**Hand-over after customer visit: powered folding wagon**

The customer welds frames and sews covers for camping gear and sells through outdoor dealers. Dealers keep asking for a wagon that follows its owner from the car park to the pitch, so that older campers and families needn't haul it. It must also run from a hand remote, or be pulled with power help. They plan 2,000 a year.

**Load.** 100 kg and at least 80 litres. One item may be a 20 kg water can on a 120 mm foot. Whatever holds the load must come off for washing, without tools.

**Going.** Firm paths and short grass, at up to 1.8 m/s and for 10 km on a charge. It climbs and descends 10 % ramps fully loaded, also straight after charging. Drive power is 500 W at 25.2 V nominal.

**Stopping.** It must brake by itself if someone hits a stop control or a control lead breaks. Parked and loaded, it stays put on 10 %, wet or dry.

**Size.** Open, no longer than 1.2 m. Folded by one person without tools, it stands in a boot space 450 mm long, 750 mm wide and 850 mm high. With battery, no more than 25 kg.

**Handle.** The grip must reach at least 800 mm above the ground and drop below 750 mm when not in use. People will lift by it with 200 N and fall against it with 300 N.

**Weather.** IP54.

**Service.** Dealers have ordinary spanners and no electronics bench. They want to change a drive wheel or the battery over the counter.

**Limits at the maker.** Their press brake can't fold deep, narrow channels. Their moulder's press takes pieces up to 400 mm, and they want few tools for it.

## Design

**What the load and the ramp ask for**

The wagon's pieces come to about 23 kg, so 123 kg loaded. On 10 % that pulls back with 123 × 9.81 × 0.10 = 121 N. Rolling drag at 3 % of the weight adds 36 N, so the drive must give 157 N continuously. The other cases are 1,000 N on the floor, the 20 kg can on its small foot, 200 N up and 300 N back at the grip, and one caster stopped dead by a kerb at full thrust.

**Folding one way only**

A wagon that bundles in both length and width would need folding joints between the drive wheels. The width limit doesn't ask for that, so I fold lengthwise. Each end stays a stiff welded frame with its two wheels, and only sides and floor fold. The wagon keeps its width of 638 mm over the axle ends.

Each side has two crosses of 20 × 12 × 1.2 aluminium tube. The floor is two steel ladders, hinged to the end frames and to each other. A strap in the tub lifts the middle hinge, and the end frames come together. From flat to 82° the floor hinges close from 762 to about 85 mm, as each end frame also leans in by 1.6° at its foot. That brings 1,045 mm overall down to about 370.

The casters stand 150 mm from the middle. Their treads end at 190 and the drive tyres begin at 205, so they nest between the drive wheels. On the same track, the wheels would meet with their axles 172 mm apart; nested, they reach about 109, which saves 63 mm. A hook on the right side has two notches: one for stowing, and one at 75° where the casters can swivel while the folded wagon is wheeled.

**Letting the load hold it open**

Pinning the floor to the low side knuckles looks natural, but then it can't fold: the knuckles sink while the floor's middle rises. Instead the open floor rests on a 25 mm centre bar between those knuckles. Weight on the floor presses the wagon open, and no latch is needed.

The side tubes are worst loaded with a caster swung forward for reversing. Its wheel then carries 250 N of the load at 485 mm from the middle. Less the floor's 125 N at 381 mm, that leaves 74 N m, taken between apex and low knuckle 309 mm apart: 240 N. The apex lies 158 mm above the crossing, so the inner bar sees 38 N m at its pivot hole. With a section modulus of 322 mm³ that is 118 MPa, which leaves room for kerbs in 6061-T6.

The rungs are 20 × 10 × 1 tube. The water can, doubled for a kerb, gives 400 × (449/4 − 120/8) = 39 N m, or 232 MPa on 168 mm³. Mild steel would be at its limit, so the rungs are S355. A beaded polypropylene board, vacuum-formed, bridges them.

**Two hub motors that also steer**

One motor would need a differential and a steering drive. Two driven rear wheels steer by their speed difference, with free casters in front. On a 165 mm tyre, 157 N is 6.5 N m a wheel. A direct-drive motor with a 105 × 30 mm stator gives 6.9 N m rated and 14 peak, at 260 rpm or 2.25 m/s. It needs no gears, and the wagon still rolls by hand.

Hub and cover are die-cast aluminium, turned where bearings, steel ring and seals sit. Two 6202 bearings run on a fixed 42CrMo4 axle with 10 mm flats. The fork is a crown and two legs of 3 mm S355, cut flat and welded, with slots open below. Bent from one sheet it would be 110 mm deep and 106 wide, which the customer's brake can't fold. A dealer parts one plug, slackens two nuts and the wheel drops out.

At full thrust a wheel pulls with 14 / 0.0825 = 170 N, 174 mm below the fork's corner welds: 30 N m. Even if one corner took it all, 51 mm of weld with a 2 mm throat has 867 mm³ and would see 35 MPa.

**Casters and a kerb**

Full thrust is 2 × 14 / 0.0825 = 340 N. At a blocked caster's axle, 121 mm below the lower swivel bearing, that is 41 N m. The wheel's 300 N on 40 mm of trail adds 12. The 15 mm stem sees 53,000 / 331 = 160 MPa, well within S355 for a steady push. Running into the kerb at 1.8 m/s brings 123 × 1.8² / 2 = 199 J on top, and the peak load from that on stem and fork must be worked out before release. The caster forks are too deep for the customer's brake, so they are formed in a U die.

**Braking, and then parking**

The motors brake into the battery. After a charge there is no room in it, so the controller burns the energy in the windings: (121 − 36) N × 1.8 m/s is 153 W, 77 W a motor. Thermistors there slow the wagon if it gets too hot. The stop button, a broken core or a controller reset shorts the windings without software.

Shorted windings give no torque at rest, so parking is mechanical. A foot pedal on each caster presses a spring tongue on the tread, with an estimated 250 N. Two of them hold 300 N dry at a friction of 0.6, and 150 N wet at 0.3.

**A handle that slides and tilts**

Two pairs of nested aluminium tubes carry the grip, with its top at 657, 832, 882 or 907 mm. Fully out, a 300 N shove acts 290 mm above the lowest exposed lock hole: 43.5 N m a tube on 262 mm³, or 166 MPa. That rules out soft tube; the inner ones are 6061-T6 with a 1.6 mm wall. Two spring clips hold the handle upright against rubber buffers. Lowered, it lies in two brackets, each with two flat sides welded to a floor. Their channels are 27 mm deep and under 26 wide, too narrow for the customer's brake to fold. So are the clips, which a spring maker bends.

Power help runs only while a button under the grip and a guarded thumb button are both pressed, so a plain lift doesn't start the motors.

**Battery, boards and wires**

Fourteen 21700 cells, seven in series and two in parallel, give 25.2 V, 10 Ah and 252 Wh. The pack drops into a dock behind the tub and lifts out by a loop. The motor board sits beneath a gasketed lid on an aluminium carrier, clamped between the rear posts and the bolted rear hoop. Camera, range sensors, switch and charge socket share a head on the front hoop's cross tube.

One eight-core harness joins the two ends. It lies along each floor hinge, so folding twists it instead of kinking it. A coiled cord inside the handle serves the grip's buttons.

**Eleven moulds, many sewn pieces**

At 2,000 a year, tube is sawn and jig-drilled, and sheet is laser-cut. Moulds go where shape pays: knuckles, caps, grip and housings. Both grip halves come from one tool, and so do both battery shells. Tub and pouch suit the customer's sewing room. Each strap that hangs the tub goes round its tube and closes on itself by hook and loop.

**Order of assembly**

1. Weld and coat the end frames, ladders and centre bar.
2. Build the motors and hang them in their forks.
3. Set the carrier with its dock and controller on the rear posts, and bolt it there together with the rear hoop.
4. Join the ladders; build the front frame with casters, head and handle.
5. Rivet floor and sides together and fit the harness.
6. Dock the battery, then hang the tub and pouch and lay in the board.

**Check against the brief**

- Following, remote and power help: camera, range sensors, radio receiver and grip buttons are provided; how well it follows is to be tested.
- 100 kg: met by calculation in the side tubes for a spread load, and in a rung for the can. The nylon knuckles between those tubes are still to be worked out, creep included. The board between the rungs is to be tested.
- 80 litres: met, about 97 above the board.
- Tub off without tools: met.
- 1.8 m/s: met, 2.25.
- 10 km: to be tested. 252 Wh allows 90 N of drag before losses, or 54 N at 60 % efficiency.
- 10 % ramp: climbing isn't shown yet, even on firm ground: 157 N of 167 rated leaves 6 %, on an assumed drag of 3 %. Drag above 3.8 % eats the margin, so drag on path and grass and the motors' continuous torque are to be measured. If they don't fit, the motors need a longer stator. Descent on a full pack is to be tested for heat.
- 500 W, 25.2 V: met as motor input, two of 250 W.
- Self-braking: met by the stop circuit while moving, missed at rest. The stopping distance is to be tested. Stopped on a ramp, the loaded wagon creeps until the pedals are set, and switched off it rolls freely. That is the price of having no friction brake in the hubs, and it is too high with people downhill. Each drive wheel needs a spring-applied brake that sets on a stop or at switch-off and can be held off by hand. On the ramp it must hold 121 × 0.0825 / 2 = 5 N m; its weight and current count against the 25 kg and the 10 km, and its room beside the hub is still to be found.
- Parking on 10 %: missed with worn tyres; met by estimate with new ones, to be tested. With 1 mm of wear and a wet tread the hold falls to about 114 N, short of the 121 N needed before rolling drag helps. So the drive wheels' brakes must do the parking too, with the pedals as a second hold.
- Open length: met with the handle upright, 1,045 mm. Lowered and slid in, the handle makes it about 1,350. Does the customer's 1.2 m count then too? If so, the brackets must stop the handle at 35° from upright instead of 80°, which makes it about 1,190.
- Folded: about 370 × 638 × 745 mm, met for the frame; the bunched cloth is to be tried. Folding takes no tools; whether one person manages it alone is to be tried as well. The floor board must be lifted out first and travels beside it.
- 25 kg: to be weighed. The sum over the pieces is about 23 kg, which leaves at most 2 kg for the drive wheels' brakes.
- Grip height: met, 907 and 657 mm.
- Grip loads: a shove on the middle of the grip is met by calculation in the inner tubes. Off to one side, one tube takes more, up to 332 MPa if it took everything, which 6061-T6 can't bear. How the two share it must be worked out, and the wall thickened if need be. The frame behind the buffers and the lift are to be tested.
- IP54: to be tested.
- Counter service: met for the battery. The drive wheel drops out as drawn; whether it still does with a brake and its wires is to be checked.
- Moulds: met for size, 340 mm at most, but missed for number. There are still 11 injection moulds. Two of them make all four kinds of knuckle half, since an outer half turned over is an inner one in another colour. Eleven is hardly few: will the customer pay for them?
- Press brake: met. The caster forks go to a U die instead, drive forks and handle brackets are welded from flat pieces, and the handle clips come from a spring maker.

The model that follows doesn't have the drive wheels' brakes yet, and can't be released without them.

design.py (build123d, millimetres) builds the pieces and their assembly, and ends with product, the parts list, where each made piece names the folder of its shop programs. Its other words: bodies: what moves as one, the first standing still; joins: how the copies of a body hold; joints: a tree, each at 0 in the pose drawn; stops: copies that meet at the end of a range; loops: pins that close a linkage; rolls: how it runs on the floor; springs: their two ends; cables: drawn only; order: each copy with the way it comes from, and how far; show: about six seconds of the product at work; along: threaded on before the wire is fixed; slings: cloth or cord fast to two bodies; bends: pressed aside as the other moves; limbs: a latch, tab or flap that bends as part of its piece; carries: the load of its use; yearly: how many are made in a year; spec: the ratings, loads, sizes and flows of such a product; drives: what moves each axis; tools: tool points with their payload. Part 1 of 4:

FILE: design.py
"""Person-following folding wagon: two hub motors, two casters, a scissor frame and a cloth tub."""

import functools
from math import asin, atan2, cos, degrees, radians, sin, tan

from build123d import *


# End frames. x across, y forward to the handle, z up.
POST_X, POST_Y = 245, 415
TUBE_D, TUBE_W, TUBE_WALL, TUBE_R = 25, 15, 1.2, 3
HOOP_TOP, HOOP_R = 578, 55
FRONT_FOOT, REAR_BAR_Z, REAR_POST_TOP, REAR_HOOP_FOOT = 222, 177, 500, 255
REAR_BAR_L, REAR_CROSS_Z = 516, 483
FRONT_CROSS_Z, CROSS_SLEEVE, THIN_WALL = 430, (4.3, 7, 25), 1
HOOP_BOLT_Z, HOOP_BOLT_ACCESS, POST_SLEEVE = (290, 432), 10, (5.3, 8, 24)
CARRIER_T = 2
POST_IN, POST_OUT = POST_X - TUBE_W / 2, POST_X + TUBE_W / 2
POST_FACE = POST_Y + TUBE_D / 2
REAR_HOOP_Y = POST_Y + TUBE_D + CARRIER_T
REAR_POST_FOOT = REAR_BAR_Z + TUBE_W
PIVOT, PIVOT_HOLE, PIN, PIN_HOLE, VENT = 6, 6.2, 4, 4.1, 3
M3_HOLE, M4_HOLE, M5_HOLE = 3.4, 4.5, 5.5
PLAY, WASHER_T = 0.1, 1.6
LUG_T, LUG_R, LUG_DROP = 3, 10, 24

# Side crosses, as (y, z) in the front half.
FOOT, HEAD = Vector(381, 249), Vector(POST_Y, 484)
BAR_W, BAR_T, BAR_WALL, BAR_R, BAR_NOSE = 20, 12, 1.2, 2.5, 10.2
INNER_ANGLE = 38.5
RAIL_H, CENTRE_BAR_D = 20, 25
FOOT_TO_CROSS, CROSS_TO_KNEE = 206, 123
KNUCKLE_R, KNUCKLE_T, KNUCKLE_SEAT, KNUCKLE_OFFSET, KNUCKLE_NECK = 20, 8, 4.5, 13, 24
PLUG_L, PLUG_PIN = 22, 8
CAP_WALL, CAP_MOUTH, CAP_NOSE = 1.6, 16, 12
SPACER_T = 4
CAP_T = BAR_T + 2 * PLAY + 2 * CAP_WALL
INNER_X = POST_IN + LUG_T + CAP_T / 2 + 2 * PLAY
OUTER_X = INNER_X + BAR_T + SPACER_T + PLAY


def heading(angle):
    return Vector(cos(radians(angle)), sin(radians(angle)))


INNER_WAY = heading(180 - INNER_ANGLE)
CROSS = FOOT + INNER_WAY * FOOT_TO_CROSS
LOW = Vector(0, FOOT.Y - (RAIL_H + CENTRE_BAR_D) / 2)
LOW_SKEW = asin(KNUCKLE_OFFSET / (CROSS - LOW).length)
OUTER_ANGLE = degrees(atan2((CROSS - LOW).Y, (CROSS - LOW).X) + LOW_SKEW)
OUTER_WAY, CROSS_TO_LOW = heading(OUTER_ANGLE), (CROSS - LOW).length * cos(LOW_SKEW)
FOOT_TO_APEX = FOOT.X / cos(radians(INNER_ANGLE)) - KNUCKLE_OFFSET * tan(radians(INNER_ANGLE))
APEX = FOOT + INNER_WAY * FOOT_TO_APEX + heading(270 - INNER_ANGLE) * KNUCKLE_OFFSET
KNEE = CROSS + OUTER_WAY * CROSS_TO_KNEE + heading(OUTER_ANGLE - 90) * KNUCKLE_OFFSET
LINK_SKEW = asin(KNUCKLE_OFFSET / (KNEE - HEAD).length)
LINK_WAY = heading(degrees(atan2((KNEE - HEAD).Y, (KNEE - HEAD).X) - LINK_SKEW))
HEAD_TO_KNEE = (KNEE - HEAD).length * cos(LINK_SKEW)

# Floor ladders
RAIL_W, RAIL_WALL, RAIL_R, RAIL_END = 10, 1.2, 2.5, 11
RUNG_W, RUNG_H, RUNG_WALL, RUNG_PITCH, RUNG_VENT_X = 20, 10, 1, 136, 170
RUNG_Y = [(k + 0.5) * RUNG_PITCH for k in range(3)]
HINGE_PLAY = 1.2  # a side, for 1 mm on each welded width and for both coats
REAR_RAIL_X = POST_IN - WASHER_T - HINGE_PLAY - RAIL_W / 2
FRONT_RAIL_X = REAR_RAIL_X - RAIL_W - WASHER_T - HINGE_PLAY
FLOOR_LUG_X = FRONT_RAIL_X - RAIL_W / 2 - WASHER_T - HINGE_PLAY - LUG_T
BUSH_D = 8
FLOOR_TOP = FOOT.Y + RAIL_H / 2
CENTRE_BAR_WALL = 1.2
BAR_PLUG_FLANGE, BAR_PLUG_IN, BAR_PLUG_NOSE, BAR_PLUG_NOSE_D = 4, 8, 8, 11
BAR_PLUG_X = OUTER_X - KNUCKLE_SEAT - 2 * PLAY
CENTRE_BAR_HALF = BAR_PLUG_X - BAR_PLUG_NOSE - BAR_PLUG_FLANGE
SHOULDER_L, SHOULDER_THREAD = 16, 10
SHOULDER_SEAT = SHOULDER_L - 2 * KNUCKLE_SEAT - 4 * PLAY
FOLD = 82

# The hook that keeps the wagon folded, on its right side
HOOK_NOTCHES = (166, 260)  # stowed, with the wheels nested; and for wheeling, with the casters free to swivel all round
HOOK_W, HOOK_T, HOOK_EYE, HOOK_NOSE, HOOK_LIP, HOOK_TURN = 14, 3, 10, 8, 2, 271.6
HOOK_SPRING_T, CATCH_D, CATCH_FLANGE = 0.7, 8, (14, 1.5)
CATCH_L = SPACER_T + HOOK_T + HOOK_SPRING_T

# Drive wheels
TRACK, DRIVE_Y, DRIVE_D, DRIVE_W, DRIVE_SHOULDER = 500, -390, 165, 90, 12
FORK_GAP, FORK_T, FORK_BACK, FORK_AHEAD, FORK_NOSE = 100, 3, 45, 10, 17
FORK_PLAY = 0.2  # a side; the axle's nuts draw the legs in
SLOT_PLAY = 0.15  # a side of the axle's flats, for the cut and the coat
FORK_LEG = FORK_GAP / 2 + FORK_PLAY + FORK_T
AXLE_END, AXLE_THREAD, AXLE_FLATS, AXLE_SEAT, AXLE_WAY = 69, 12, 10, 15, 6.5
AXLE_COLLAR, AXLE_NECK, AXLE_SLOT = 20, 17.6, (5, 23)
SPIDER_BORE, SPIDER_HUB = 18, (-12, 4)
TAB_R, TAB_T = 13, 2
BEARING_Z, BEARING_D, BEARING_W, SEAL_D, SEAL_W = 25, 35, 11, 25, 5
STATOR_D, STATOR_BORE, STACK, SLOTS, COIL_END = 105, 64, 30, 27, 21
POLES, MAGNET_R, MAGNET_T, MAGNET_ARC = 30, 53.4, 3, 11.6
RING_OD, RING_ID, RING_PRESS, PRESS, SEAT_PRESS = 119, 113, 0.09, 0.04, 0.02
BEARING_SEAT = BEARING_D - SEAT_PRESS
HUB_D, HUB_RIM, HUB_BOSS_D, HUB_END, HUB_DRAFT = 126, 29, 42, 42, 0.8
COVER_SCREWS, COVER_SCREW_R, EAR_R, EAR_L, COVER_T, SPIGOT_L = 6, 64.5, 4.5, 20, 3.5, 6
O_RING_ID, O_RING_CORD, O_GROOVE_W, O_GROOVE_DEPTH = 116, 2, 2.6, 1.55
O_RING_LAND = O_RING_ID + 2 * O_RING_CORD
HALL_R, HALL_BOARD_R, HALL_BOARD_ARC, HALL_STEP, BOARD_T = 51.6, (37, 53.5), 100, 3 * 360 / SLOTS, 1.6
TYRE_FIT, TYRE_GRIP, TYRE_KEY_W, HUB_KEY_D = 0.978, 0.3, 5, 122.6
LEAD_D, LEAD_SEAL_L, LEAD_PLUG, LEAD_PLUG_AT = 6, 15, (13, 45), (DRIVE_Y - 2, 138)

# Casters
CASTER_X, CASTER_Y, TRAIL, CASTER_D, CASTER_W = 150, 445, 40, 180, 80
CASTER_GAP, CASTER_FORK_T, CASTER_FORK_TOP, CASTER_BACK, CASTER_AHEAD, CASTER_NOSE, CASTER_BEND = 90, 2.5, 209, 52, 26, 13, 4
CROWN_UNDER, DOUBLER = CASTER_FORK_TOP - CASTER_FORK_T, (80, 40, 4)
CASTER_RIM_D, CASTER_HUB_W, CASTER_SHOULDER, RIM_KEY_D, WHEEL_PRESS = 162, 72, 10, 159.6, 0.08
WHEEL_BEARING, SWIVEL_BEARING, SWIVEL_FLANGE = (8, 22, 7), (15, 28, 7), (30.5, 1.5)
WHEEL_SPACER_L, WHEEL_SPACER_PILOT, PILOT_KNURL = (CASTER_GAP - CASTER_HUB_W) / 2 - FORK_PLAY, 10, 0.09
SWIVEL_D, SWIVEL_L, SWIVEL_FOOT = 35, 42, 211
HOUSING_L = SWIVEL_L - 2 * SWIVEL_FLANGE[1]
STEM_HEAD, STEM_THREAD, STEM_THREAD_L, COLLAR_D, COLLAR_T, STEM_WASHER_T = (24, 3), 12, 17, 19, 2, 3
CASTER_PLATE_W, CASTER_PLATE_T = 70, 4
PEDAL_AT, PEDAL_HUB_R, PEDAL_WEB, PEDAL_TURN, PEDAL_W = Vector(55, 182), 6.5, 3.5, 52, CASTER_GAP - 0.6
ON_PAD, ON_PAD_ANGLE, OFF_PAD, OFF_PAD_ANGLE, PEDAL_TOE, PEDAL_TOE_ANGLE, PEDAL_NOSE_R = 62, 6, 34, 189, 30.5, 291, 3
STOP_ANGLE = (PEDAL_TOE_ANGLE - PEDAL_TURN - OFF_PAD_ANGLE) / 2  # one pin stops the rear pad one way and the toe the other
PEDAL_STOP = PEDAL_AT + heading(OFF_PAD_ANGLE + STOP_ANGLE) * (PEDAL_WEB + PIN) / 2 / sin(radians(STOP_ANGLE))
EAR_NOSE, EAR_ROOT = 9, (20, 162)
TONGUE_T, TONGUE_W, TONGUE_R, TONGUE_ROOT, TONGUE_RUNS = 0.8, 80, 8, -34, ((72, -39.5), (26, 12), (24, -36.5))
TONGUE_RIVET, TONGUE_TAB = Vector(-44.5, 197), 13

# Handle
HANDLE_X, HANDLE_Z, HANDLE_TILT = 75, 234, 80
OUTER_TUBE, INNER_TUBE, HANDLE_WALL, INNER_WALL = (25, 20, 4), (18, 15, 3), 1.2, 1.6
OUTER_TAIL, OUTER_TOP, SLEEVE_L = 10, 582, 90
LOCK_STOPS = (-225, -50, 0, 25)
INNER_FOOT, INNER_TOP, SLIDE_PLUG_T, SLIDE_PLUG_IN = 467, 852, 4, 16
BRIDGE_TOP, BRIDGE_H, BRIDGE_BAR_H, BRIDGE_T, SHELL = 585, 32, 21, 13, 2.5
BRIDGE_SCREW_X, LOCK_Z, PEG_Z = 50, 573, 561
BRIDGE_RECESS = (116, 15, 0.5)
LOCK_PIN_D, LOCK_NOSE, LOCK_COLLAR, LOCK_PULL, LOCK_BOSS, LOCK_END = 5, 4.5, (9, 2), 4, 26, 29
GRIP_W, GRIP_H, GRIP_BAR_H, GRIP_LEG_W, GRIP_T = 180, 72, 38, 30, 13
GRIP_SWELL_W, GRIP_SWELL_H, GRIP_SWELL_RAMP = 40, 4, 10
GRIP_FOOT, ASSIST_Y = BRIDGE_TOP - LOCK_STOPS[0], GRIP_H - GRIP_BAR_H - GRIP_SWELL_H
GRIP_SCREWS, STOP_AT, PANEL_HOLE = ((HANDLE_X, 20), (38, 53)), (-58, 54), 16.5
THUMB_AT, BUTTON_HOLE = (66, 54), 12.2
CORD_D, CORD_AT, COIL_D, COIL_Y, COIL_TURNS = 2.4, (2.5, 4.5), 7.2, -0.6, 30
BRACKET_T, BRACKET_GAP, BRACKET_REACH, BRACKET_WALL, BRACKET_JAW = 2.5, OUTER_TUBE[0] + 0.6, (18, 52), 17, (10, 3)
CLIP_T, CLIP_H, CLIP_RAMP, CLIP_PRELOAD, BUFFER_L = 0.8, 20, (5.5, 30), 0.25, 15
HANDLE_Y = POST_FACE + CLIP_T + BUFFER_L + OUTER_TUBE[1] / 2

# Cloth
CLOTH, TUB_X, TUB_Y, TUB_R, TUB_TOP, TUB_RISE, SEAM = 1, 228, 388, 12, 545, 12, 12
END_PANEL_W, END_PANEL_FOOT, TAPE_T, TAPE_H, TAPE_LAP = 426, 3, 2, 20, 8
POCKET_AT, POCKET_W, POCKET_H, MESH_H, POCKET_SLANT, POCKET_DEPTH = (350, 428), 120, 61, 54, 27, 13
POCKET_SLOPE, MESH_T, MESH_PITCH, MESH_HOLE, HEM_W, ALLOWANCE = 55, 0.5, 10, 4, 14, 8
HOOD_FOOT, STRAP_W, STRAP_Z, HOOP_STRAP_W, REAR_STRAP_X = 490, 20, (462.5, 269.5), 62, 181
STRAP_LAP, STRAP_ROOT, FASTENER_T, RUNG_FLAP_W, RUNG_LAP, FOLD_STRAP_L = 18, 30, 2, 100, 16, 150
FLAP_W, FLAP_Y = 40, 382
POUCH_W, POUCH_Z, BULGE_W, BULGE_Z, BULGE, BULGE_CORNER = 502, (252, 490), 380, (262, 466), 18, 24
ZIP, ZIP_Z, LINING = (290, 16, 6), 438, 0.5
GRAB_L, GRAB_W, GRAB_T, GRAB_RISE, GRAB_Z = 210, 18, 1.5, 6, 394
FLOOR_BOARD, FLOOR_BOARD_T, FLOOR_BOARD_RIM, FLOOR_BOARD_BAND = (432, 760), 1.3, 10, 16
BEADS, BEAD_PITCH, BEAD_W, BEAD_H, BEAD_FLANK, BEAD_R = 9, 47, 32, 7, 30, 2
POUCH_Y = REAR_HOOP_Y + TUBE_D / 2 + CLOTH

# Carrier, controller and battery, in the carrier's x and y
CARRIER_Z, CARRIER_H, CARRIER_RISE, CARRIER_NOTCH = 362, 176, 2.5, (24, 4)
LID_W, LID_H, LID_DEPTH, LID_FLANGE, LID_FLANGE_T, GASKET_T, GASKET_SET = 220, 144, 24.5, 12, 3, 2, 1.4
LID_SCREWS = [(x, y * (LID_H + LID_FLANGE) / 2) for x in (-108, 0, 108) for y in (-1, 1)]
GLAND_X, GLAND_Z, GLAND_HOLE, SPANNER_ROOM = (-76, -30, 76), 9.5, 12.2, 24
SOCKET_L, SOCKET_NUT_T, PLUG_D, PLUG_END, ELBOW_AT, ELBOW_L = 11, 3, 14.5, 42, 22, 24
MOTOR_BOARD, MOTOR_BOARD_Y, STANDOFF_L = (200, 96), 18, 6
MOTOR_BOARD_HOLES = [(x, y) for x in (-95, 0, 95) for y in (-43, 43)]
MOTOR_SOCKETS = {"left phases": (-72, -34), "right phases": (72, -34), "left hall": (-52, -42), "right hall": (52, -42), "harness": (GLAND_X[1], -42), "battery": (30, -31)}
HARNESS, PACK_VOLTS = ["PACK", "KEY", "GND", "GND", "TO_HEAD", "TO_MOTORS", "STOP_A", "STOP_B"], 25.2
GROMMET_AT, GROMMET_D, POWER_WIRE, WIRE_PITCH = (30, -58), 14, 3.5, 5.5
CELLS, CELL_D, CELL_L, CELL_PITCH, CELL_FOOT, STRIP_W, STRIP_T = 14, 21.7, 70.8, 22, 31, 16, 0.3
BARRIER_T, INSULATOR_T, TAP_NOTCH, LEAD_NOTCH, PACK_VENT, FUSE_AT, FUSE_SIZE = 1.2, 0.5, (6, 5), (14, 12), (55, 12), (100, 14), (42, 12, 8)
PACK_W, PACK_H, PACK_T, PACK_WALL, PACK_HANDLE, PACK_SLOT, PACK_LEAD_IN = 330, 110, 14, 2, (150, 34), 22, (5, 14)
BARB_TOP, BARB_L, BARB_H, BARB_W, LOOP_W, LOOP_TOP = 102, 14, 5, 6, 25, 244
PACK_SCREWS = ((153, 13), (64, 122))
DOCK_T, DOCK_FLOOR, DOCK_H, DOCK_DEPTH, DOCK_FLANGE, DOCK_PLAY, DOCK_FLARE = 1.5, -36, 60, 31.4, 20, 0.6, 12
DOCK_RIVETS = [(x * (PACK_W / 2 + 14), DOCK_FLOOR + y) for x in (-1, 1) for y in (14, 50)]
PACK_Z, PAD_T, PAD_X, PAD_Y, SOCKET_SCREW_X = -17, 3, 120, (-15, 55), 21
DOCK_NOSE, DOCK_SEAL, SOCKET_FLANGE_T = (24, 9), (31, 16), 1.3
PACK_FOOT = DOCK_FLOOR + PAD_T
LEAF_T, LEAF_W, LEAF_ROOT, LEAF_KNEE, LEAF_TAB, LEAF_TAB_ANGLE, LEAF_TURN = 0.8, 22, 22, 108, 46, 25, 5
LEAF_X = PACK_W / 2 + DOCK_PLAY + DOCK_T + LEAF_T / 2

# Camera head, in its back plate's x and y
CAMERA_HEAD_Z, HEAD_W, HEAD_H, HEAD_DEPTH, HEAD_R, BACK_T = 456, 66, 200, 35, 10, 2
HEAD_SEAT = BACK_T + GASKET_SET
CAMERA_Y, LAMP_Y, SONAR_AT, CHARGE_Y, USB_AT, ROCKER_AT = 70, 34, (14, 4), -38, (-14, -68), (15, -68)
WINDOW, WINDOW_T, WINDOW_LAP = (46, 24), 1.5, 3
CAMERA_W, CAMERA_HOLES, HEAD_BOARD, HEAD_BOARD_Y = 38, 32, (54, 64), 14
HEAD_BOARD_HOLES = [(x, y) for x in (-22.5, 22.5) for y in (-27.5, 27.5)]
HEAD_SOCKETS = {"harness": (8, -26), "grip": (-11, -26), "outlet": (-20, -16), "charge": (0, -16), "switch": (20, -16), "left sonar": (-20, 8), "right sonar": (20, 8), "camera": (0, 27)}
HEAD_SCREWS = [(x, y) for x in (-23.5, 23.5) for y in (-53, 90)]
HEAD_STANDOFF_L, HEAD_PILLAR_L = 8, 25
HEAD_BOLT_X, HEAD_GLAND_X, HEAD_GLAND_Z = 18, 12, 17

CORNERS = {"rear left": (-1, -1), "rear right": (1, -1), "front left": (-1, 1), "front right": (1, 1)}
SIDES = {"left": -1, "right": 1}
BASE = (Align.CENTER, Align.CENTER, Align.MIN)
TOP = (Align.CENTER, Align.CENTER, Align.MAX)


# Shared features

def box_section(w, h, wall, r):
    with BuildSketch() as section:
        RectangleRounded(w, h, r)
        RectangleRounded(w - 2 * wall, h - 2 * wall, r - wall, mode=Mode.SUBTRACT)
    return section.sketch


def strip(points, t, r):
    """Section of a sheet t thick whose middle runs through the points, bent to the inside radius r."""
    path = [Vector(p) for p in points]
    left = [Vector(0, 0, 1).cross((b - a).normalized()) for a, b in zip(path, path[1:])]
    pairs = list(zip(left[:1] + left, left + left[-1:]))
    edge = {s: [p + (a + b) * (s * t / 2 / (1 + a.dot(b))) for p, (a, b) in zip(path, pairs)] for s in (1, -1)}
    with BuildSketch() as section:
        Polygon(*edge[-1], *edge[1][::-1], align=None)
        for s in (1, -1):
            for corner, (a, b) in zip(edge[s][1:-1], pairs[1:-1]):
                fillet(vertices().sort_by_distance(corner)[0], r if a.cross(b).Z * s > 0 else r + t)
    return section.sketch


def bore(d, places, plane=Plane.XY, reach=600):
    """Through holes square to the plane."""
    with Locations(*[plane * Pos(*p) for p in places]):
        Cylinder(d / 2, reach, mode=Mode.SUBTRACT)


def post(d, z0, z1, places=((0, 0),), draft=0.0, mode=Mode.ADD):
    """Round bosses or blind holes, d across at z0, which narrow toward z1 by the draft."""
    with BuildSketch(Plane.XY.offset(z0)) as foot:
        with Locations(*places):
            Circle(d / 2)
    extrude(foot.sketch, amount=z1 - z0, taper=draft, mode=mode)


def turned(*profile):
    """Half section of a round piece, from (radius, z) corners."""
    with BuildSketch(Plane.XZ) as section:
        Polygon(*profile, align=None)
    return section.sketch


def tube(w, h, wall, r, x0, x1):
    """Box tube along x, w wide in y and h high in z."""
    return extrude(Plane.YZ.offset(x0) * box_section(w, h, wall, r), amount=x1 - x0)


def ring(bore_d, d, length):
    with BuildPart() as piece:
        Cylinder(d / 2, length, align=BASE)
        bore(bore_d, [(0, 0)])
    return piece.part


# End frames

def hoop(height, wall=TUBE_WALL):
    with BuildLine(Plane.XZ) as path:
        FilletPolyline((-POST_X, 0), (-POST_X, height - TUBE_W / 2), (POST_X, height - TUBE_W / 2), (POST_X, 0), radius=HOOP_R)
    return sweep(Pos(-POST_X, 0) * box_section(TUBE_W, TUBE_D, wall, TUBE_R), path.wire())


def make_front_hoop():
    with BuildPart() as piece:
        hoop(HOOP_TOP - FRONT_FOOT)
        bore(PIVOT_HOLE, [(0, HEAD.Y - FRONT_FOOT)], Plane.YZ)
    return piece.part


def make_rear_hoop():
    with BuildPart() as piece:
        hoop(HOOP_TOP - REAR_HOOP_FOOT, THIN_WALL)
        bolts = [(x, z - REAR_HOOP_FOOT) for x in (-POST_X, POST_X) for z in HOOP_BOLT_Z]
        bore(M5_HOLE, bolts, Plane.XZ)
        bore(HOOP_BOLT_ACCESS, bolts, Plane.XZ.offset(TUBE_D / 2), TUBE_D)
    return piece.part


def make_rear_post():
    with BuildPart() as piece:
        extrude(box_section(TUBE_W, TUBE_D, TUBE_WALL, TUBE_R), amount=REAR_POST_TOP - REAR_POST_FOOT)
        bore(PIVOT_HOLE, [(0, HEAD.Y - REAR_POST_FOOT)], Plane.YZ)
        bolts = [(0, z - REAR_POST_FOOT) for z in HOOP_BOLT_Z]
        bore(M5_HOLE, bolts, Plane.XZ)
        bore(POST_SLEEVE[1] + 2 * PLAY, bolts, Plane.XZ.offset(-TUBE_D / 2), TUBE_D)
    return piece.part


def make_rear_crossbar():
    with BuildPart() as piece:
        tube(TUBE_D, TUBE_W, TUBE_WALL, TUBE_R, -REAR_BAR_L / 2, REAR_BAR_L / 2)
    return piece.part


def make_front_crossbar():
    with BuildPart() as piece:
        tube(TUBE_D, TUBE_D, TUBE_WALL, TUBE_R, -POST_IN, POST_IN)
        post(VENT, 0, -TUBE_D, mode=Mode.SUBTRACT)
    return piece.part


def make_rear_cross_tube():
    with BuildPart() as piece:
        tube(TUBE_D, TUBE_W, THIN_WALL, TUBE_R, -POST_IN, POST_IN)
        post(VENT, 0, -TUBE_W, [(HANDLE_X, 0)], mode=Mode.SUBTRACT)
    return piece.part


CROSS_BOLT_X = [s * x for x in (HEAD_BOLT_X, HANDLE_X) for s in (-1, 1)]


def make_front_cross_tube():
    with BuildPart() as piece:
        tube(TUBE_D, TUBE_W, THIN_WALL, TUBE_R, -POST_IN, POST_IN)
        bolts = [(x, 0) for x in CROSS_BOLT_X]
        bore(M4_HOLE, bolts, Plane.XZ)
        bore(CROSS_SLEEVE[1] + 2 * PLAY, bolts, Plane.XZ.offset(TUBE_D / 2), TUBE_D)
    return piece.part


def make_lug():
    reach = POST_Y - TUBE_D / 2 - FOOT.X
    with BuildPart() as piece:
        with BuildSketch():
            Polygon((-reach, -LUG_DROP), (-reach + 6, -LUG_DROP), heading(-45) * LUG_R, (0, LUG_R), (-reach, LUG_R), align=None)
            Circle(LUG_R)
        extrude(amount=LUG_T / 2, both=True)
        bore(PIVOT_HOLE, [(0, 0)])
    return piece.part


def tangent_point(corner, r, side, centre=Vector()):
    """Where a line from the corner touches a circle."""
    way = corner - centre
    return centre + heading(degrees(atan2(way.Y, way.X)) + side * (90 - degrees(asin(r / way.length)))) * r


def fork_leg(back, ahead, nose, top, drop):
    """Side view of a fork's leg, about its axle."""
    with BuildSketch() as leg:
        rear, front = Vector(-back, top - drop), Vector(ahead, top - drop)
        Polygon(tangent_point(front, nose, -1), front, (ahead, top), (-back, top), rear, tangent_point(rear, nose, 1), align=None)
        Circle(nose)
    return leg.sketch


def fork(gap, t, r, top, leg):
    """A sheet bent to an inverted U and trimmed to the leg's outline; the axle lies along x."""
    x, z = (gap + t) / 2, top - t / 2
    extrude(Plane.XZ * strip([(-x, -30), (-x, z), (x, z), (x, -30)], t, r), amount=120, both=True)
    extrude(Plane.YZ * leg, amount=gap, both=True, mode=Mode.INTERSECT)


def make_drive_crown():
    """Lies on the fork's two legs and ends halfway over each, which leaves a step for the outer weld."""
    with BuildPart() as piece:
        with BuildSketch():
            with Locations((0, (FORK_AHEAD - FORK_BACK) / 2)):
                Rectangle(FORK_GAP + 2 * FORK_PLAY + FORK_T, FORK_BACK + FORK_AHEAD)
        extrude(amount=-FORK_T)
    return piece.part


def make_drive_leg():
    top, slot = REAR_BAR_Z - FORK_T - DRIVE_D / 2, AXLE_FLATS / 2 + SLOT_PLAY
    with BuildPart() as piece:
        extrude(Plane.YZ * fork_leg(FORK_BACK, FORK_AHEAD, FORK_NOSE, top, 14 - FORK_T), amount=FORK_T / 2, both=True)
        with BuildSketch(Plane.YZ):  # takes the M12 motor axle by its 10 mm flats, and below it the washer's tab
            Circle(AXLE_THREAD / 2 + PLAY)
            Rectangle(AXLE_THREAD + 2 * PLAY, 2 * FORK_NOSE, align=(Align.CENTER, Align.MAX))
            Rectangle(2 * slot, 4 * FORK_NOSE, mode=Mode.INTERSECT)
            Polygon((-slot, -TAB_R - 1), (-slot - 3, -TAB_R - 5), (slot + 3, -TAB_R - 5), (slot, -TAB_R - 1), align=None)
        extrude(amount=FORK_GAP, both=True, mode=Mode.SUBTRACT)
    return piece.part


def make_caster_plate():
    with BuildPart() as piece:
        with BuildSketch():
            Polygon(*[(s * x, y) for s, order in ((1, 1), (-1, -1)) for x, y in ((CASTER_PLATE_W / 2, POST_Y - 8 - CASTER_Y), (CASTER_PLATE_W / 2, 0), (15, 27))[::order]], align=None)
            fillet(vertices().filter_by(lambda v: v.Y > -1), 16)
        extrude(amount=-CASTER_PLATE_T)
        bore(SWIVEL_D + 3 * PLAY, [(0, 0)])
    return piece.part


def swivel_profile(stock=0.0):
    seat, r = (SWIVEL_BEARING[1] - SEAT_PRESS) / 2, SWIVEL_D / 2
    half = [(seat - stock, 0.5 + stock), (seat + 0.5, 0), (r - 0.5, 0), (r, 0.5)]
    return half + [(x, HOUSING_L - z) for x, z in half[::-1]]


def make_swivel_housing():
    with BuildPart() as piece:  # one bore for two flanged F6902 bearings
        revolve(turned(*swivel_profile()), Axis.Z)
    return piece.part


BRACKET_SIDE_Y, BRACKET_FLOOR_Z = (BRACKET_GAP + BRACKET_T) / 2, -(OUTER_TUBE[1] + BRACKET_T) / 2


def make_bracket_floor():
    """The lowered handle rests on it. The sides end halfway down its edges, which leaves a step for the welds."""
    near, far = BRACKET_REACH
    with BuildPart() as piece:
        with Locations(((near + far) / 2, 0, BRACKET_FLOOR_Z)):
            Box(far - near, BRACKET_GAP, BRACKET_T)
    return piece.part


def make_bracket_side():
    """One wall of the channel in which the lowered handle lies; x runs along it from the pivot. Its jaws are welded to the crossbar's top, front and underside."""
    lean = 90 - HANDLE_TILT
    (near, far), (jaw, jaw_h) = BRACKET_REACH, BRACKET_JAW
    bar_middle = Vector(POST_FACE - HANDLE_Y, FRONT_FOOT + TUBE_D / 2 - HANDLE_Z)
    upper = [(6, TUBE_D / 2 + jaw_h), (-jaw, TUBE_D / 2 + jaw_h), (-jaw, TUBE_D / 2 + PLAY), (0, TUBE_D / 2 + PLAY)]
    root = [(bar_middle + Vector(p)).rotate(Axis.Z, -lean) for p in upper + [(x, -z) for x, z in upper[::-1]]]
    with BuildPart() as piece:
        with BuildSketch(Plane.XZ):
            Polygon(*root, (near, BRACKET_FLOOR_Z), (far, BRACKET_FLOOR_Z), (far, 9), (near, BRACKET_WALL), (0, BRACKET_WALL), align=None)
        extrude(amount=BRACKET_T / 2, both=True)
        bore(PIVOT_HOLE, [(0, 0)], Plane.XZ)
    return piece.part


# Floor

def make_floor_rail():
    with BuildPart() as piece:
        tube(RAIL_H, RAIL_W, RAIL_WALL, RAIL_R, -RAIL_END, FOOT.X + RAIL_END)
        bore(BUSH_D, [(0, 0), (FOOT.X, 0)])
    return piece.part


def rung(rail_x):
    with BuildPart() as piece:
        tube(RUNG_W, RUNG_H, RUNG_WALL, 2, RAIL_W / 2 - rail_x, rail_x - RAIL_W / 2)
        bore(VENT, [(RUNG_VENT_X, 0)], Plane.XZ.offset(RUNG_W / 2), RUNG_W)
    return piece.part


def make_rear_rung():
    return rung(REAR_RAIL_X)


def make_front_rung():
    return rung(FRONT_RAIL_X)


def make_centre_bar():
    with BuildPart() as piece:
        with BuildSketch(Plane.YZ):
            Circle(CENTRE_BAR_D / 2)
            Circle(CENTRE_BAR_D / 2 - CENTRE_BAR_WALL, mode=Mode.SUBTRACT)
        extrude(amount=CENTRE_BAR_HALF, both=True)
    return piece.part


def bar_plug_profile():
    nose, flange, spigot = BAR_PLUG_NOSE_D / 2, CENTRE_BAR_D / 2, CENTRE_BAR_D / 2 - CENTRE_BAR_WALL - 2 * PLAY
    z1, z2, z3 = -BAR_PLUG_NOSE, -BAR_PLUG_NOSE - BAR_PLUG_FLANGE, -BAR_PLUG_NOSE - BAR_PLUG_FLANGE - BAR_PLUG_IN
    return [(nose - 0.5, 0), (nose, -0.5), (nose, z1), (flange - 0.5, z1), (flange, z1 - 0.5), (flange, z2), (spigot, z2), (spigot, z3 + 0.5), (spigot - 0.5, z3)]


def make_bar_plug():
    with BuildPart() as piece:  # tapped M5
        profile = bar_plug_profile()
        revolve(turned((0, 0), *profile, (0, profile[-1][1])), Axis.Z)
        bore(5, [(0, 0)])
        post(PIVOT, 0, -SHOULDER_SEAT, mode=Mode.SUBTRACT)  # takes the screw's shoulder, so that its thread isn't bent
    return piece.part


# Side crosses: each bar lies along x from its first pivot, and turns about z

def bar(x0, x1, pivots, pins):
    with BuildPart() as piece:
        tube(BAR_W, BAR_T, BAR_WALL, BAR_R, x0, x1)
        if x0 == -BAR_NOSE:
            with BuildSketch():
                Circle(BAR_NOSE)
                Rectangle(x1, 2 * BAR_W, align=(Align.MIN, Align.CENTER))
            extrude(amount=BAR_T, both=True, mode=Mode.INTERSECT)
        bore(PIVOT_HOLE, [(x, 0) for x in pivots])
        bore(PIN_HOLE, [(x, 0) for x in pins])
    return piece.part


INNER_END, LINK_END = FOOT_TO_APEX - KNUCKLE_NECK, HEAD_TO_KNEE - KNUCKLE_NECK
OUTER_ENDS = (KNUCKLE_NECK - CROSS_TO_LOW, CROSS_TO_KNEE - KNUCKLE_NECK)
INNER_BAR = (-BAR_NOSE, INNER_END, (0, FOOT_TO_CROSS), (INNER_END - PLUG_PIN,))
OUTER_BAR = (*OUTER_ENDS, (0,), (OUTER_ENDS[0] + PLUG_PIN, OUTER_ENDS[1] - PLUG_PIN))
CORNER_LINK = (-BAR_NOSE, LINK_END, (0,), (LINK_END - PLUG_PIN,))


def make_inner_bar():
    return bar(*INNER_BAR)


def make_outer_bar():
    return bar(*OUTER_BAR)


def make_corner_link():
    return bar(*CORNER_LINK)


def cap_body(grow):
    """The cap's socket, or with grow its outside."""
    with BuildPart() as body:
        with BuildSketch(Plane.YZ.offset(CAP_MOUTH)):
            opening = CAP_MOUTH * tan(radians(0.6)) + PLAY + grow
            RectangleRounded(BAR_W + 2 * opening, BAR_T + 2 * opening, BAR_R + grow)
        extrude(amount=-CAP_MOUTH - CAP_NOSE - 1, taper=0.6)
        with BuildSketch():
            Circle(CAP_NOSE - CAP_WALL + grow)
            Rectangle(CAP_MOUTH, 2 * BAR_W, align=(Align.MIN, Align.CENTER))
        extrude(amount=BAR_T, both=True, mode=Mode.INTERSECT)
    return body.part


def make_bar_cap(drilled=True):
    with BuildPart() as piece:
        add(cap_body(CAP_WALL))
        add(cap_body(0), mode=Mode.SUBTRACT)
        if drilled:
            bore(PIVOT_HOLE, [(0, 0)])
    return piece.part


def knuckle(hand, face):
    """Half of a knuckle about its pivot. Its tube lies toward -x, offset to the side hand; its disc lies outboard (face 1) or inboard (-1)."""
    axis, plug_w, plug_t = hand * KNUCKLE_OFFSET, BAR_W - 2 * BAR_WALL - 2 * PLAY, BAR_T - 2 * BAR_WALL - 2 * PLAY
    low, high, pin = axis - hand * BAR_W / 2, axis + hand * BAR_W / 2, (-KNUCKLE_NECK - PLUG_PIN, axis)
    with BuildPart() as piece:
        with BuildSketch():
            with Locations((-KNUCKLE_NECK - PLUG_L, axis)):
                Rectangle(PLUG_L + 1, plug_w, align=(Align.MIN, Align.CENTER))
        extrude(amount=plug_t / 2, both=True, taper=1)
        chamfer(edges().filter_by(lambda e: abs(e.center().Z) > plug_t / 2 - PLAY), 0.9)
        with BuildSketch():
            Polygon(*[(-KNUCKLE_NECK, low), (-8, low), (0, hand * (KNUCKLE_R - 1)), (-3, high), (-KNUCKLE_NECK, high)][::hand], align=None)
        extrude(amount=BAR_T / 2, both=True, taper=1)
        post(2 * KNUCKLE_R + 0.8, 0, -face * KNUCKLE_T, draft=-1, mode=Mode.SUBTRACT)
        post(2 * KNUCKLE_R, 0, face * KNUCKLE_T, draft=1)
        fillet(edges().filter_by(lambda e: e.center().Z * face > KNUCKLE_T - PLAY), 1.2)
        post(12.6, face * KNUCKLE_T, face * KNUCKLE_SEAT, draft=2, mode=Mode.SUBTRACT)
        with BuildSketch():
            Circle(KNUCKLE_R - 3)
            Circle(8.8, mode=Mode.SUBTRACT)
            with PolarLocations(0, 3):
                Rectangle(2 * KNUCKLE_R, 2, mode=Mode.SUBTRACT)
        extrude(amount=face * (KNUCKLE_T - 3), taper=1, mode=Mode.SUBTRACT)
        with BuildSketch(Plane.XY.offset(-face * BAR_T / 2)):
            with Locations((1.6 - KNUCKLE_NECK, axis)):
                Rectangle(15, BAR_W - 5, align=(Align.MIN, Align.CENTER))
            Circle(KNUCKLE_R - 0.8, mode=Mode.SUBTRACT)
        extrude(amount=face * (BAR_T - 3), taper=1, mode=Mode.SUBTRACT)
        for s in (-1, 1):
            with BuildSketch(Plane.XY.offset(s * plug_t / 2)):
                with Locations((-KNUCKLE_NECK - PLUG_L / 2, axis)):
                    Rectangle(PLUG_L - 4, plug_w - 5)
                with Locations(pin):
                    Circle(4, mode=Mode.SUBTRACT)
                    Rectangle(2 * PLUG_L, 2.4, mode=Mode.SUBTRACT)
            extrude(amount=-s * (plug_t / 2 - 1.7), taper=1, mode=Mode.SUBTRACT)
        bore(PIVOT_HOLE, [(0, 0)])
        bore(PIN_HOLE, [pin])
    return piece.part


def make_outer_knuckle_a():
    return knuckle(1, 1)


def make_outer_knuckle_b():
    return knuckle(-1, 1)


def make_inner_knuckle_a():
    return knuckle(1, -1)


def make_inner_knuckle_b():
    return knuckle(-1, -1)


def make_fold_hook():
    """Lies along x from its pivot; the catch comes into a notch from +y and settles behind a lip."""
    slot, nose, side, first = CATCH_D + 1, CATCH_D / 2 + HOOK_LIP + HOOK_NOSE, HOOK_W / 2, HOOK_NOTCHES[0]
    end, notches = HOOK_NOTCHES[-1] + nose, [(x, 0) for x in HOOK_NOTCHES]
    with BuildPart() as piece:
        with BuildSketch():
            Polygon((0, -side), (first - 5 * slot, -side), (first - 2 * slot, -HOOK_W), (end, -HOOK_W), (end, side), (0, side), align=None)
            with Locations(*notches):
                Polygon((slot / 2, side), (nose, side), (nose, HOOK_W), (slot - 1, HOOK_W), align=None)
            fillet([v for v in vertices() if v.X > first + slot and abs(v.Y) > HOOK_W - PLAY and min(abs(v.X - x - nose) for x in HOOK_NOTCHES) < PLAY], 5)
            Circle(HOOK_EYE)
            with Locations(*notches):
                Rectangle(slot, side, align=(Align.CENTER, Align.MIN), mode=Mode.SUBTRACT)
                with Locations((HOOK_LIP / 2, 0)):
                    SlotCenterToCenter(HOOK_LIP, slot, mode=Mode.SUBTRACT)
        extrude(amount=HOOK_T)
        bore(PIVOT_HOLE, [(0, 0)])
    return piece.part


# Hub motor, about z; the cover and the lead are on the +z side

def axle_profile():
    r, seat, gap = AXLE_THREAD / 2, AXLE_SEAT / 2, FORK_GAP / 2
    end = [(r - 1, AXLE_END), (r, AXLE_END - 1), (r, gap), (seat - 0.4, gap), (seat, gap - 1), (seat, BEARING_Z)]
    middle = [(AXLE_NECK / 2, BEARING_Z), (AXLE_NECK / 2, SPIDER_HUB[1] + 0.6), ((SPIDER_BORE + PRESS) / 2, SPIDER_HUB[1]), ((SPIDER_BORE + PRESS) / 2, SPIDER_HUB[0]), (AXLE_COLLAR / 2, SPIDER_HUB[0]), (AXLE_COLLAR / 2, -BEARING_Z)]
    return end + middle + [(x, -z) for x, z in end[::-1]]


def make_motor_axle():
    with BuildPart() as piece:  # M12 ends with 10 mm flats, seats for 6202 bearings, a knurled seat for the stator
        revolve(turned((0, AXLE_END), *axle_profile(), (0, -AXLE_END)), Axis.Z)
        with Locations(*[(x * (AXLE_FLATS / 2 + 5), 0, z * (FORK_GAP / 2 + 15)) for x in (-1, 1) for z in (-1, 1)]):
            Box(10, 20, 30, mode=Mode.SUBTRACT)
        post(AXLE_WAY, AXLE_END, AXLE_SLOT[0] + 8, mode=Mode.SUBTRACT)  # the lead's way
        with BuildSketch(Plane.YZ.offset(-AXLE_WAY / 2)):
            with Locations((0, sum(AXLE_SLOT) / 2)):
                SlotOverall(AXLE_SLOT[1] - AXLE_SLOT[0], AXLE_WAY + 0.5, rotation=90)
        extrude(amount=AXLE_COLLAR, mode=Mode.SUBTRACT)
    return piece.part


def end_wall(s, stock):
    """Bearing boss, seal seat and ribs of the hub (s -1) or the cover (s 1); with stock, as cast."""
    face, step = HUB_RIM + COVER_T, BEARING_Z + BEARING_W + PLAY
    post(HUB_BOSS_D, s * HUB_RIM, s * BEARING_Z, draft=3)
    post(HUB_BOSS_D, s * HUB_RIM, s * (step + 2.5), draft=2)
    post(SEAL_D + 7, s * step, s * HUB_END, draft=2)
    with BuildPart() as rib:
        with BuildSketch(Plane.XY.offset(s * face)):
            with Locations((HUB_BOSS_D / 2 - 2, 0)):
                Rectangle(36, 3, align=(Align.MIN, Align.CENTER))
        extrude(amount=s * 3, taper=3)
    with PolarLocations(0, COVER_SCREWS):
        add(rib.part)
    post(BEARING_SEAT - 2 * stock, s * BEARING_Z, s * (step - stock), draft=3 * bool(stock), mode=Mode.SUBTRACT)
    post(SEAL_D - 2 * stock, s * (step - stock), s * HUB_END, draft=3 * bool(stock), mode=Mode.SUBTRACT)
    if not stock:
        revolve(turned((0, s * BEARING_Z), (BEARING_SEAT / 2 + 0.5, s * BEARING_Z), (BEARING_SEAT / 2, s * (BEARING_Z + 0.5)), (0, s * (BEARING_Z + 0.5))), Axis.Z, mode=Mode.SUBTRACT)


COVER_SCREW_AT = [heading(k * 360 / COVER_SCREWS) * COVER_SCREW_R for k in range(COVER_SCREWS)]
HUB_STEP_D = RING_OD - 4
COVER_TAP = 12


def tyre_key(d):
    """Section of the groove round a hub, and of the tyre's rib that lies in it"""
    r, z = d / 2, TYRE_KEY_W / 2
    return turned((r, -z), (r + 3, -z), (r + 3, z), (r, z))


def hub_bore():
    """The O-ring's land is wider than the back iron's seat, so that the knurl passes it without touching."""
    land, seat = O_RING_LAND / 2, RING_OD / 2
    return [(land + 0.5, HUB_RIM), (land, HUB_RIM - 1.5), (land, STACK / 2 + 2), (seat, STACK / 2), (seat, -STACK / 2)]


def make_rotor_hub(stock=0.0):
    rim = HUB_RIM + stock
    with BuildPart() as piece:
        post(HUB_D, rim, -HUB_RIM - COVER_T, draft=HUB_DRAFT)
        post(2 * EAR_R, rim, HUB_RIM - EAR_L, COVER_SCREW_AT, 1.5)
        post(HUB_STEP_D, 0, -HUB_RIM, draft=2, mode=Mode.SUBTRACT)
        post(RING_OD - 2 * stock * 0.6, rim, -STACK / 2 + stock, draft=HUB_DRAFT * bool(stock), mode=Mode.SUBTRACT)
        end_wall(-1, stock)
        if not stock:
            revolve(turned((0, rim), *hub_bore(), (0, -STACK / 2)), Axis.Z, mode=Mode.SUBTRACT)
            revolve(tyre_key(HUB_KEY_D), Axis.Z, mode=Mode.SUBTRACT)
            post(4, rim, rim - COVER_TAP, COVER_SCREW_AT, mode=Mode.SUBTRACT)
            post(3.3, rim, rim - COVER_TAP - 3, COVER_SCREW_AT, mode=Mode.SUBTRACT)
    return piece.part


SPIGOT_D, O_GROOVE_Z = O_RING_LAND - 0.06, HUB_RIM - SPIGOT_L / 2 - 0.3


def make_rotor_cover(stock=0.0):
    under, foot, r = HUB_RIM - stock, HUB_RIM - SPIGOT_L, SPIGOT_D / 2
    with BuildPart() as piece:
        with BuildSketch(Plane.XY.offset(under)):
            Circle(HUB_D / 2 - 0.5)
            with Locations(*COVER_SCREW_AT):
                Circle(EAR_R - 0.5)
        extrude(amount=COVER_T + stock, taper=1.5)
        post(SPIGOT_D + 3 * stock, under, foot, draft=2 * bool(stock))
        post(O_RING_LAND - 8, foot, HUB_RIM, draft=4, mode=Mode.SUBTRACT)
        end_wall(1, stock)
        if not stock:
            bore(M4_HOLE, COVER_SCREW_AT)
            low, high = O_GROOVE_Z - O_GROOVE_W / 2, O_GROOVE_Z + O_GROOVE_W / 2
            revolve(turned((r - O_GROOVE_DEPTH, low), (r, low), (r, high), (r - O_GROOVE_DEPTH, high)), Axis.Z, mode=Mode.SUBTRACT)
            revolve(turned((r - 0.5, foot), (r, foot), (r, foot + 0.5)), Axis.Z, mode=Mode.SUBTRACT)
    return piece.part


def make_back_iron():
    r, z = (RING_OD + RING_PRESS) / 2, STACK / 2
    with BuildPart() as piece:  # knurled outside, so that it holds in a hot hub
        revolve(turned((RING_ID / 2, -z), (r - 0.5, -z), (r, 0.5 - z), (r, z), (RING_ID / 2, z)), Axis.Z)
    return piece.part


def make_magnet():
    with BuildPart() as piece:
        section = turned((MAGNET_R, -STACK / 2), (MAGNET_R + MAGNET_T + PLAY / 2, -STACK / 2), (MAGNET_R + MAGNET_T + PLAY / 2, STACK / 2), (MAGNET_R, STACK / 2))
        revolve(section, Axis.Z, MAGNET_ARC)
    return piece.part


YOKE_R, TOOTH_W, SHOE_R = 37, 4.5, 50.2


def make_stator_core():
    with BuildPart() as piece:
        with BuildSketch():
            Circle(STATOR_D / 2)
            Circle(SHOE_R, mode=Mode.SUBTRACT)
            Circle(YOKE_R)
            with PolarLocations((YOKE_R + SHOE_R) / 2, SLOTS, 180 / SLOTS):
                Rectangle(SHOE_R - YOKE_R + 2, TOOTH_W)
            with PolarLocations(SHOE_R + 1, SLOTS):
                Rectangle(4, 2.4, mode=Mode.SUBTRACT)
            with PolarLocations(HALL_R + 0.4, 3, -HALL_STEP, 3 * HALL_STEP):
                Rectangle(2.4, 4.2, mode=Mode.SUBTRACT)
            Circle(STATOR_BORE / 2, mode=Mode.SUBTRACT)
        extrude(amount=STACK / 2, both=True)
    return piece.part


def make_stator_winding():
    with BuildPart() as coil:
        for r, w in ((YOKE_R + 0.6, 8.2), (SHOE_R - 0.6, 11)):
            with BuildSketch(Plane.YZ.offset(r)):
                RectangleRounded(w, 2 * COIL_END, w / 2 - 0.5)
        loft()
        Box(2 * SHOE_R, TOOTH_W, STACK, mode=Mode.SUBTRACT)
    with BuildPart() as piece:
        with PolarLocations(0, SLOTS, 180 / SLOTS):
            add(coil.part)
        revolve(turned((YOKE_R - 3, STACK / 2 + 1), (YOKE_R + 2, STACK / 2 + 1), (YOKE_R + 2, COIL_END - 1.5), (YOKE_R - 3, COIL_END - 1.5)), Axis.Z)
    return piece.part


def make_stator_spider():
    r, hub, (z0, z1) = STATOR_BORE / 2, SPIDER_BORE / 2, SPIDER_HUB
    with BuildPart() as piece:
        revolve(turned((hub, z0), (r, z0), (r, -z0), (r - 1.5, -z0), (r - 1.5, z0 + 2.5), (hub + 3, z0 + 2.5), (hub + 3, z1), (hub, z1)), Axis.Z)
        bore(14, [heading(a) * (r + hub + 1.5) / 2 for a in range(30, 360, 60)])
    return piece.part


def make_hall_board():
    with BuildPart() as piece:
        with BuildSketch():
            Polygon((0, 0), heading(-HALL_BOARD_ARC / 2) * STATOR_D, heading(HALL_BOARD_ARC / 2) * STATOR_D, align=None)
            Circle(HALL_BOARD_R[1], mode=Mode.INTERSECT)
            Circle(HALL_BOARD_R[0], mode=Mode.SUBTRACT)
        extrude(amount=BOARD_T)
    return piece.part


def make_hall_sensor():
    with BuildPart() as piece:
        Box(1.6, 4.1, 3, align=TOP)
        with GridLocations(0, 1.27, 1, 3):
            Box(0.4, 0.4, COIL_END - STACK / 2, align=BASE)
    return piece.part


def tyre_body(d, width, shoulder):
    """Solid tyre: a slightly crowned tread and round shoulders."""
    with BuildSketch(Plane.XZ) as section:
        with BuildLine():
            Polyline((d / 2 - 2, width / 2), (0, width / 2), (0, -width / 2), (d / 2 - 2, -width / 2))
            ThreePointArc((d / 2 - 2, -width / 2), (d / 2, 0), (d / 2 - 2, width / 2))
        make_face()
        fillet(vertices().group_by(Axis.X)[-1], shoulder)
    revolve(section.sketch, Axis.Z)

def make_drive_tyre():
    """Its bore is drawn as moulded; it is stretched onto the hub."""
    face, d = HUB_RIM + COVER_T, TYRE_FIT * HUB_D
    with BuildPart() as seat:
        post(d, 0, HUB_RIM, draft=-HUB_DRAFT)
        post(d, 0, -face)
        post(HUB_D - TYRE_GRIP, HUB_RIM, DRIVE_W / 2, draft=-4)
        post(d, -face, -DRIVE_W / 2, draft=-4)
        post(2 * (EAR_R - TYRE_GRIP), HUB_RIM, HUB_RIM - EAR_L, COVER_SCREW_AT, 1.5)  # the hub's ears drive it
        post(2 * (EAR_R - TYRE_GRIP), HUB_RIM, DRIVE_W / 2, COVER_SCREW_AT, -2)
    with BuildPart() as piece:
        tyre_body(DRIVE_D, DRIVE_W, DRIVE_SHOULDER)
        add(seat.part, mode=Mode.SUBTRACT)
        revolve(tyre_key(TYRE_FIT * HUB_KEY_D), Axis.Z)
    return piece.part


def make_shaft_seal():
    r, big = AXLE_SEAT / 2, SEAL_D / 2
    with BuildPart() as piece:
        revolve(turned((r, 0), (r + 1.5, 0), (r + 2, 3), (big - 1.5, 3), (big - 1.5, 0), (big, 0), (big, SEAL_W), (r + 1, SEAL_W), (r, 1)), Axis.Z)
    return piece.part


def make_tab_washer():
    """Its tab runs in the fork's open slot, so washer and nut stay on the motor's axle as it goes in."""
    with BuildPart() as piece:
        with BuildSketch():
            Circle(12)
            Rectangle(AXLE_FLATS, TAB_R + TAB_T / 2, align=(Align.CENTER, Align.MAX))
        extrude(amount=TAB_T)
        with BuildSketch():
            Circle(AXLE_THREAD / 2 + PLAY)
            Rectangle(AXLE_FLATS + 2 * PLAY, 2 * AXLE_THREAD, mode=Mode.INTERSECT)
        extrude(amount=TAB_T, mode=Mode.SUBTRACT)
        with Locations((0, -TAB_R)):
            Box(AXLE_FLATS, TAB_T, FORK_T, align=TOP)
    return piece.part


# Casters

CASTER_AXLE = Vector(-TRAIL, CASTER_D / 2)
LEG_HOLES = [(d, tuple(p - CASTER_AXLE)[:2]) for d, p in ((WHEEL_SPACER_PILOT, CASTER_AXLE), (PIVOT_HOLE, PEDAL_AT), (PIN_HOLE, PEDAL_STOP), (PIN_HOLE, TONGUE_RIVET))]


def caster_leg():
    """Side view about the axle, with the ear that carries the pedal ahead of the tyre."""
    top, ear, root = CASTER_FORK_TOP - CASTER_AXLE.Y, PEDAL_AT - CASTER_AXLE, Vector(EAR_ROOT) - CASTER_AXLE
    rear, front = Vector(TRAIL - CASTER_BACK, top - 18), Vector(TRAIL + CASTER_AHEAD, top - 10)
    with BuildSketch() as leg:
        Polygon(tangent_point(root, CASTER_NOSE, -1), root, tangent_point(root, EAR_NOSE, 1, ear), tangent_point(front, EAR_NOSE, -1, ear), front, (front.X, top), (rear.X, top), rear,
                tangent_point(rear, CASTER_NOSE, 1), align=None)
        Circle(CASTER_NOSE)
        with Locations(ear):
            Circle(EAR_NOSE)
    return leg.sketch


def make_caster_fork():
    with BuildPart() as piece:
        fork(CASTER_GAP, CASTER_FORK_T, CASTER_BEND, CASTER_FORK_TOP - CASTER_AXLE.Y, caster_leg())
        for d, place in LEG_HOLES:
            bore(d, [place], Plane.YZ)
        bore(SWIVEL_BEARING[0] + 2 * PLAY, [(0, TRAIL)])
    return piece.part


def make_crown_doubler():
    """Welded under the fork's crown; it takes the stem's moment out to the legs."""
    with BuildPart() as piece:
        with BuildSketch():
            RectangleRounded(*DOUBLER[:2], 6)
        extrude(amount=DOUBLER[2])
        bore(SWIVEL_BEARING[0] + 2 * PLAY, [(0, 0)])
    return piece.part


STEM_FOOT = CROWN_UNDER - DOUBLER[2]
STEM_SEAT_Z = SWIVEL_FOOT + SWIVEL_L - STEM_FOOT
STEM_NUT_Z = STEM_SEAT_Z + STEM_WASHER_T


def stem_profile():
    r, seat, (head, t), top = STEM_THREAD / 2, SWIVEL_BEARING[0] / 2, STEM_HEAD, STEM_NUT_Z + STEM_THREAD_L
    return [(r - 1, top), (r, top - 1), (r, STEM_SEAT_Z - 0.5), (seat - 0.5, STEM_SEAT_Z - 0.5), (seat, STEM_SEAT_Z - 1.5), (seat, 0), (head / 2, 0), (head / 2, 0.5 - t), (head / 2 - 0.5, -t)]


def make_caster_stem():
    with BuildPart() as piece:  # M12, seats for F6902 bearings
        profile = stem_profile()
        revolve(turned((0, profile[0][1]), *profile, (0, profile[-1][1])), Axis.Z)
    return piece.part


def make_caster_hub(stock=0.0):
    half, (_, seat, depth) = CASTER_HUB_W / 2, WHEEL_BEARING
    with BuildPart() as side:
        post(CASTER_RIM_D, 0, half, draft=0.6)
        with BuildSketch(Plane.XY.offset(1.3)):
            Circle(CASTER_RIM_D / 2 - 3.2)
            Circle(seat / 2 + 3.4, mode=Mode.SUBTRACT)
            with PolarLocations(0, 3):
                Rectangle(CASTER_RIM_D, 2.2, mode=Mode.SUBTRACT)
        extrude(amount=half, taper=-0.6, mode=Mode.SUBTRACT)
        post(seat - 2.4, half, 0, draft=0.6, mode=Mode.SUBTRACT)
        post(seat - WHEEL_PRESS - 2 * stock, half, half - depth, draft=0.6 * bool(stock), mode=Mode.SUBTRACT)  # seat for a 608 bearing
        revolve(turned((0, half), (seat / 2 + 0.5, half), (seat / 2 - 0.5, half - 1), (0, half - 1)), Axis.Z, mode=Mode.SUBTRACT)
    with BuildPart() as piece:
        add(side.part)
        mirror(about=Plane.XY)
        if not stock:
            revolve(tyre_key(RIM_KEY_D), Axis.Z, mode=Mode.SUBTRACT)
    return piece.part


def make_caster_tyre():
    with BuildPart() as piece:
        tyre_body(CASTER_D, CASTER_W, CASTER_SHOULDER - 2)
        bore(TYRE_FIT * CASTER_RIM_D, [(0, 0)])  # as moulded; it is stretched onto the hub
        revolve(tyre_key(TYRE_FIT * RIM_KEY_D), Axis.Z)
    return piece.part


def pedal_section():
    """A rocker about its pivot, released. The front pad sets the brake; the rear pad then stands up ahead of the crown, and is trodden down to free it."""
    toe = PEDAL_TOE - PEDAL_NOSE_R
    with BuildSketch() as section:
        Circle(PEDAL_HUB_R)
        for length, angle in ((ON_PAD, ON_PAD_ANGLE), (OFF_PAD, OFF_PAD_ANGLE), (toe, PEDAL_TOE_ANGLE)):
            with Locations(heading(angle) * length / 2):
                SlotCenterToCenter(length, PEDAL_WEB, rotation=angle)
        with Locations(heading(PEDAL_TOE_ANGLE) * toe, heading(ON_PAD_ANGLE + 1) * ON_PAD):
            Circle(PEDAL_NOSE_R)
        Circle(PIVOT_HOLE / 2 + PLAY, mode=Mode.SUBTRACT)
    return section.sketch


def make_brake_pedal():
    with BuildPart() as piece:
        extrude(pedal_section(), amount=PEDAL_W)
    return piece.part


def make_brake_tongue():
    """A spring leaf under the fork's crown. The pedal's toe climbs its flank and drops behind the ridge, past centre; the leaf's heel then presses on the tread with some 250 N.
    The tyre's drag goes along the leaf into the fork, and can't turn the pedal."""
    back, side, z = TONGUE_RIVET.X - TONGUE_TAB / 2, (CASTER_GAP - TONGUE_T) / 2, TONGUE_RIVET.Y - CROWN_UNDER
    path = [Vector(back, -TONGUE_T / 2), Vector(TONGUE_ROOT, -TONGUE_T / 2)]
    for length, slope in TONGUE_RUNS:
        path.append(path[-1] + heading(slope) * length)
    with BuildPart() as piece:
        extrude(Plane.YZ * strip(path, TONGUE_T, TONGUE_R), amount=TONGUE_W / 2, both=True)
        tabs = strip([(-side, z - 5.5), (-side, -TONGUE_T / 2), (side, -TONGUE_T / 2), (side, z - 5.5)], TONGUE_T, CASTER_BEND - TONGUE_T / 2)
        extrude(Plane.XZ.offset(-TONGUE_RIVET.X) * tabs, amount=TONGUE_TAB / 2, both=True)
        bore(PIN_HOLE + PLAY, [(TONGUE_RIVET.X, z)], Plane.YZ)
    return piece.part


# Handle: tubes along z; shells lie in x and y, and part at z = 0

LOCK_HOLE, PEG_HOLE, BOSS_HOLE = LOCK_PIN_D + 0.3, 4.2, 7.2
SLIDE_PIN, SLIDE_PIN_L = (-3.5, 10), 14
SLEEVE_OUT = (OUTER_TUBE[0] - 2 * HANDLE_WALL - 0.3, OUTER_TUBE[1] - 2 * HANDLE_WALL - 0.3, OUTER_TUBE[2] - HANDLE_WALL)
SLEEVE_IN = (INNER_TUBE[0] + 0.4, INNER_TUBE[1] + 0.3, INNER_TUBE[2])


def make_outer_tube():
    with BuildPart() as piece:
        extrude(Pos(0, 0, -OUTER_TAIL) * box_section(*OUTER_TUBE[:2], HANDLE_WALL, OUTER_TUBE[2]), amount=OUTER_TOP - HANDLE_Z + OUTER_TAIL)
        bore(PIVOT_HOLE, [(0, 0)], Plane.YZ)
        bore(LOCK_HOLE, [(0, LOCK_Z - HANDLE_Z)], Plane.XZ)
        bore(PEG_HOLE, [(0, PEG_Z - HANDLE_Z)], Plane.XZ)
    return piece.part


def sleeve_section():
    with BuildSketch() as section:
        RectangleRounded(*SLEEVE_OUT)
        RectangleRounded(*SLEEVE_IN, mode=Mode.SUBTRACT)
    return section.sketch


def make_guide_sleeve():
    with BuildPart() as piece:
        extrude(sleeve_section(), amount=-SLEEVE_L)
        bore(LOCK_HOLE, [(0, LOCK_Z - OUTER_TOP)], Plane.XZ)
        bore(PEG_HOLE, [(0, PEG_Z - OUTER_TOP)], Plane.XZ)
    return piece.part
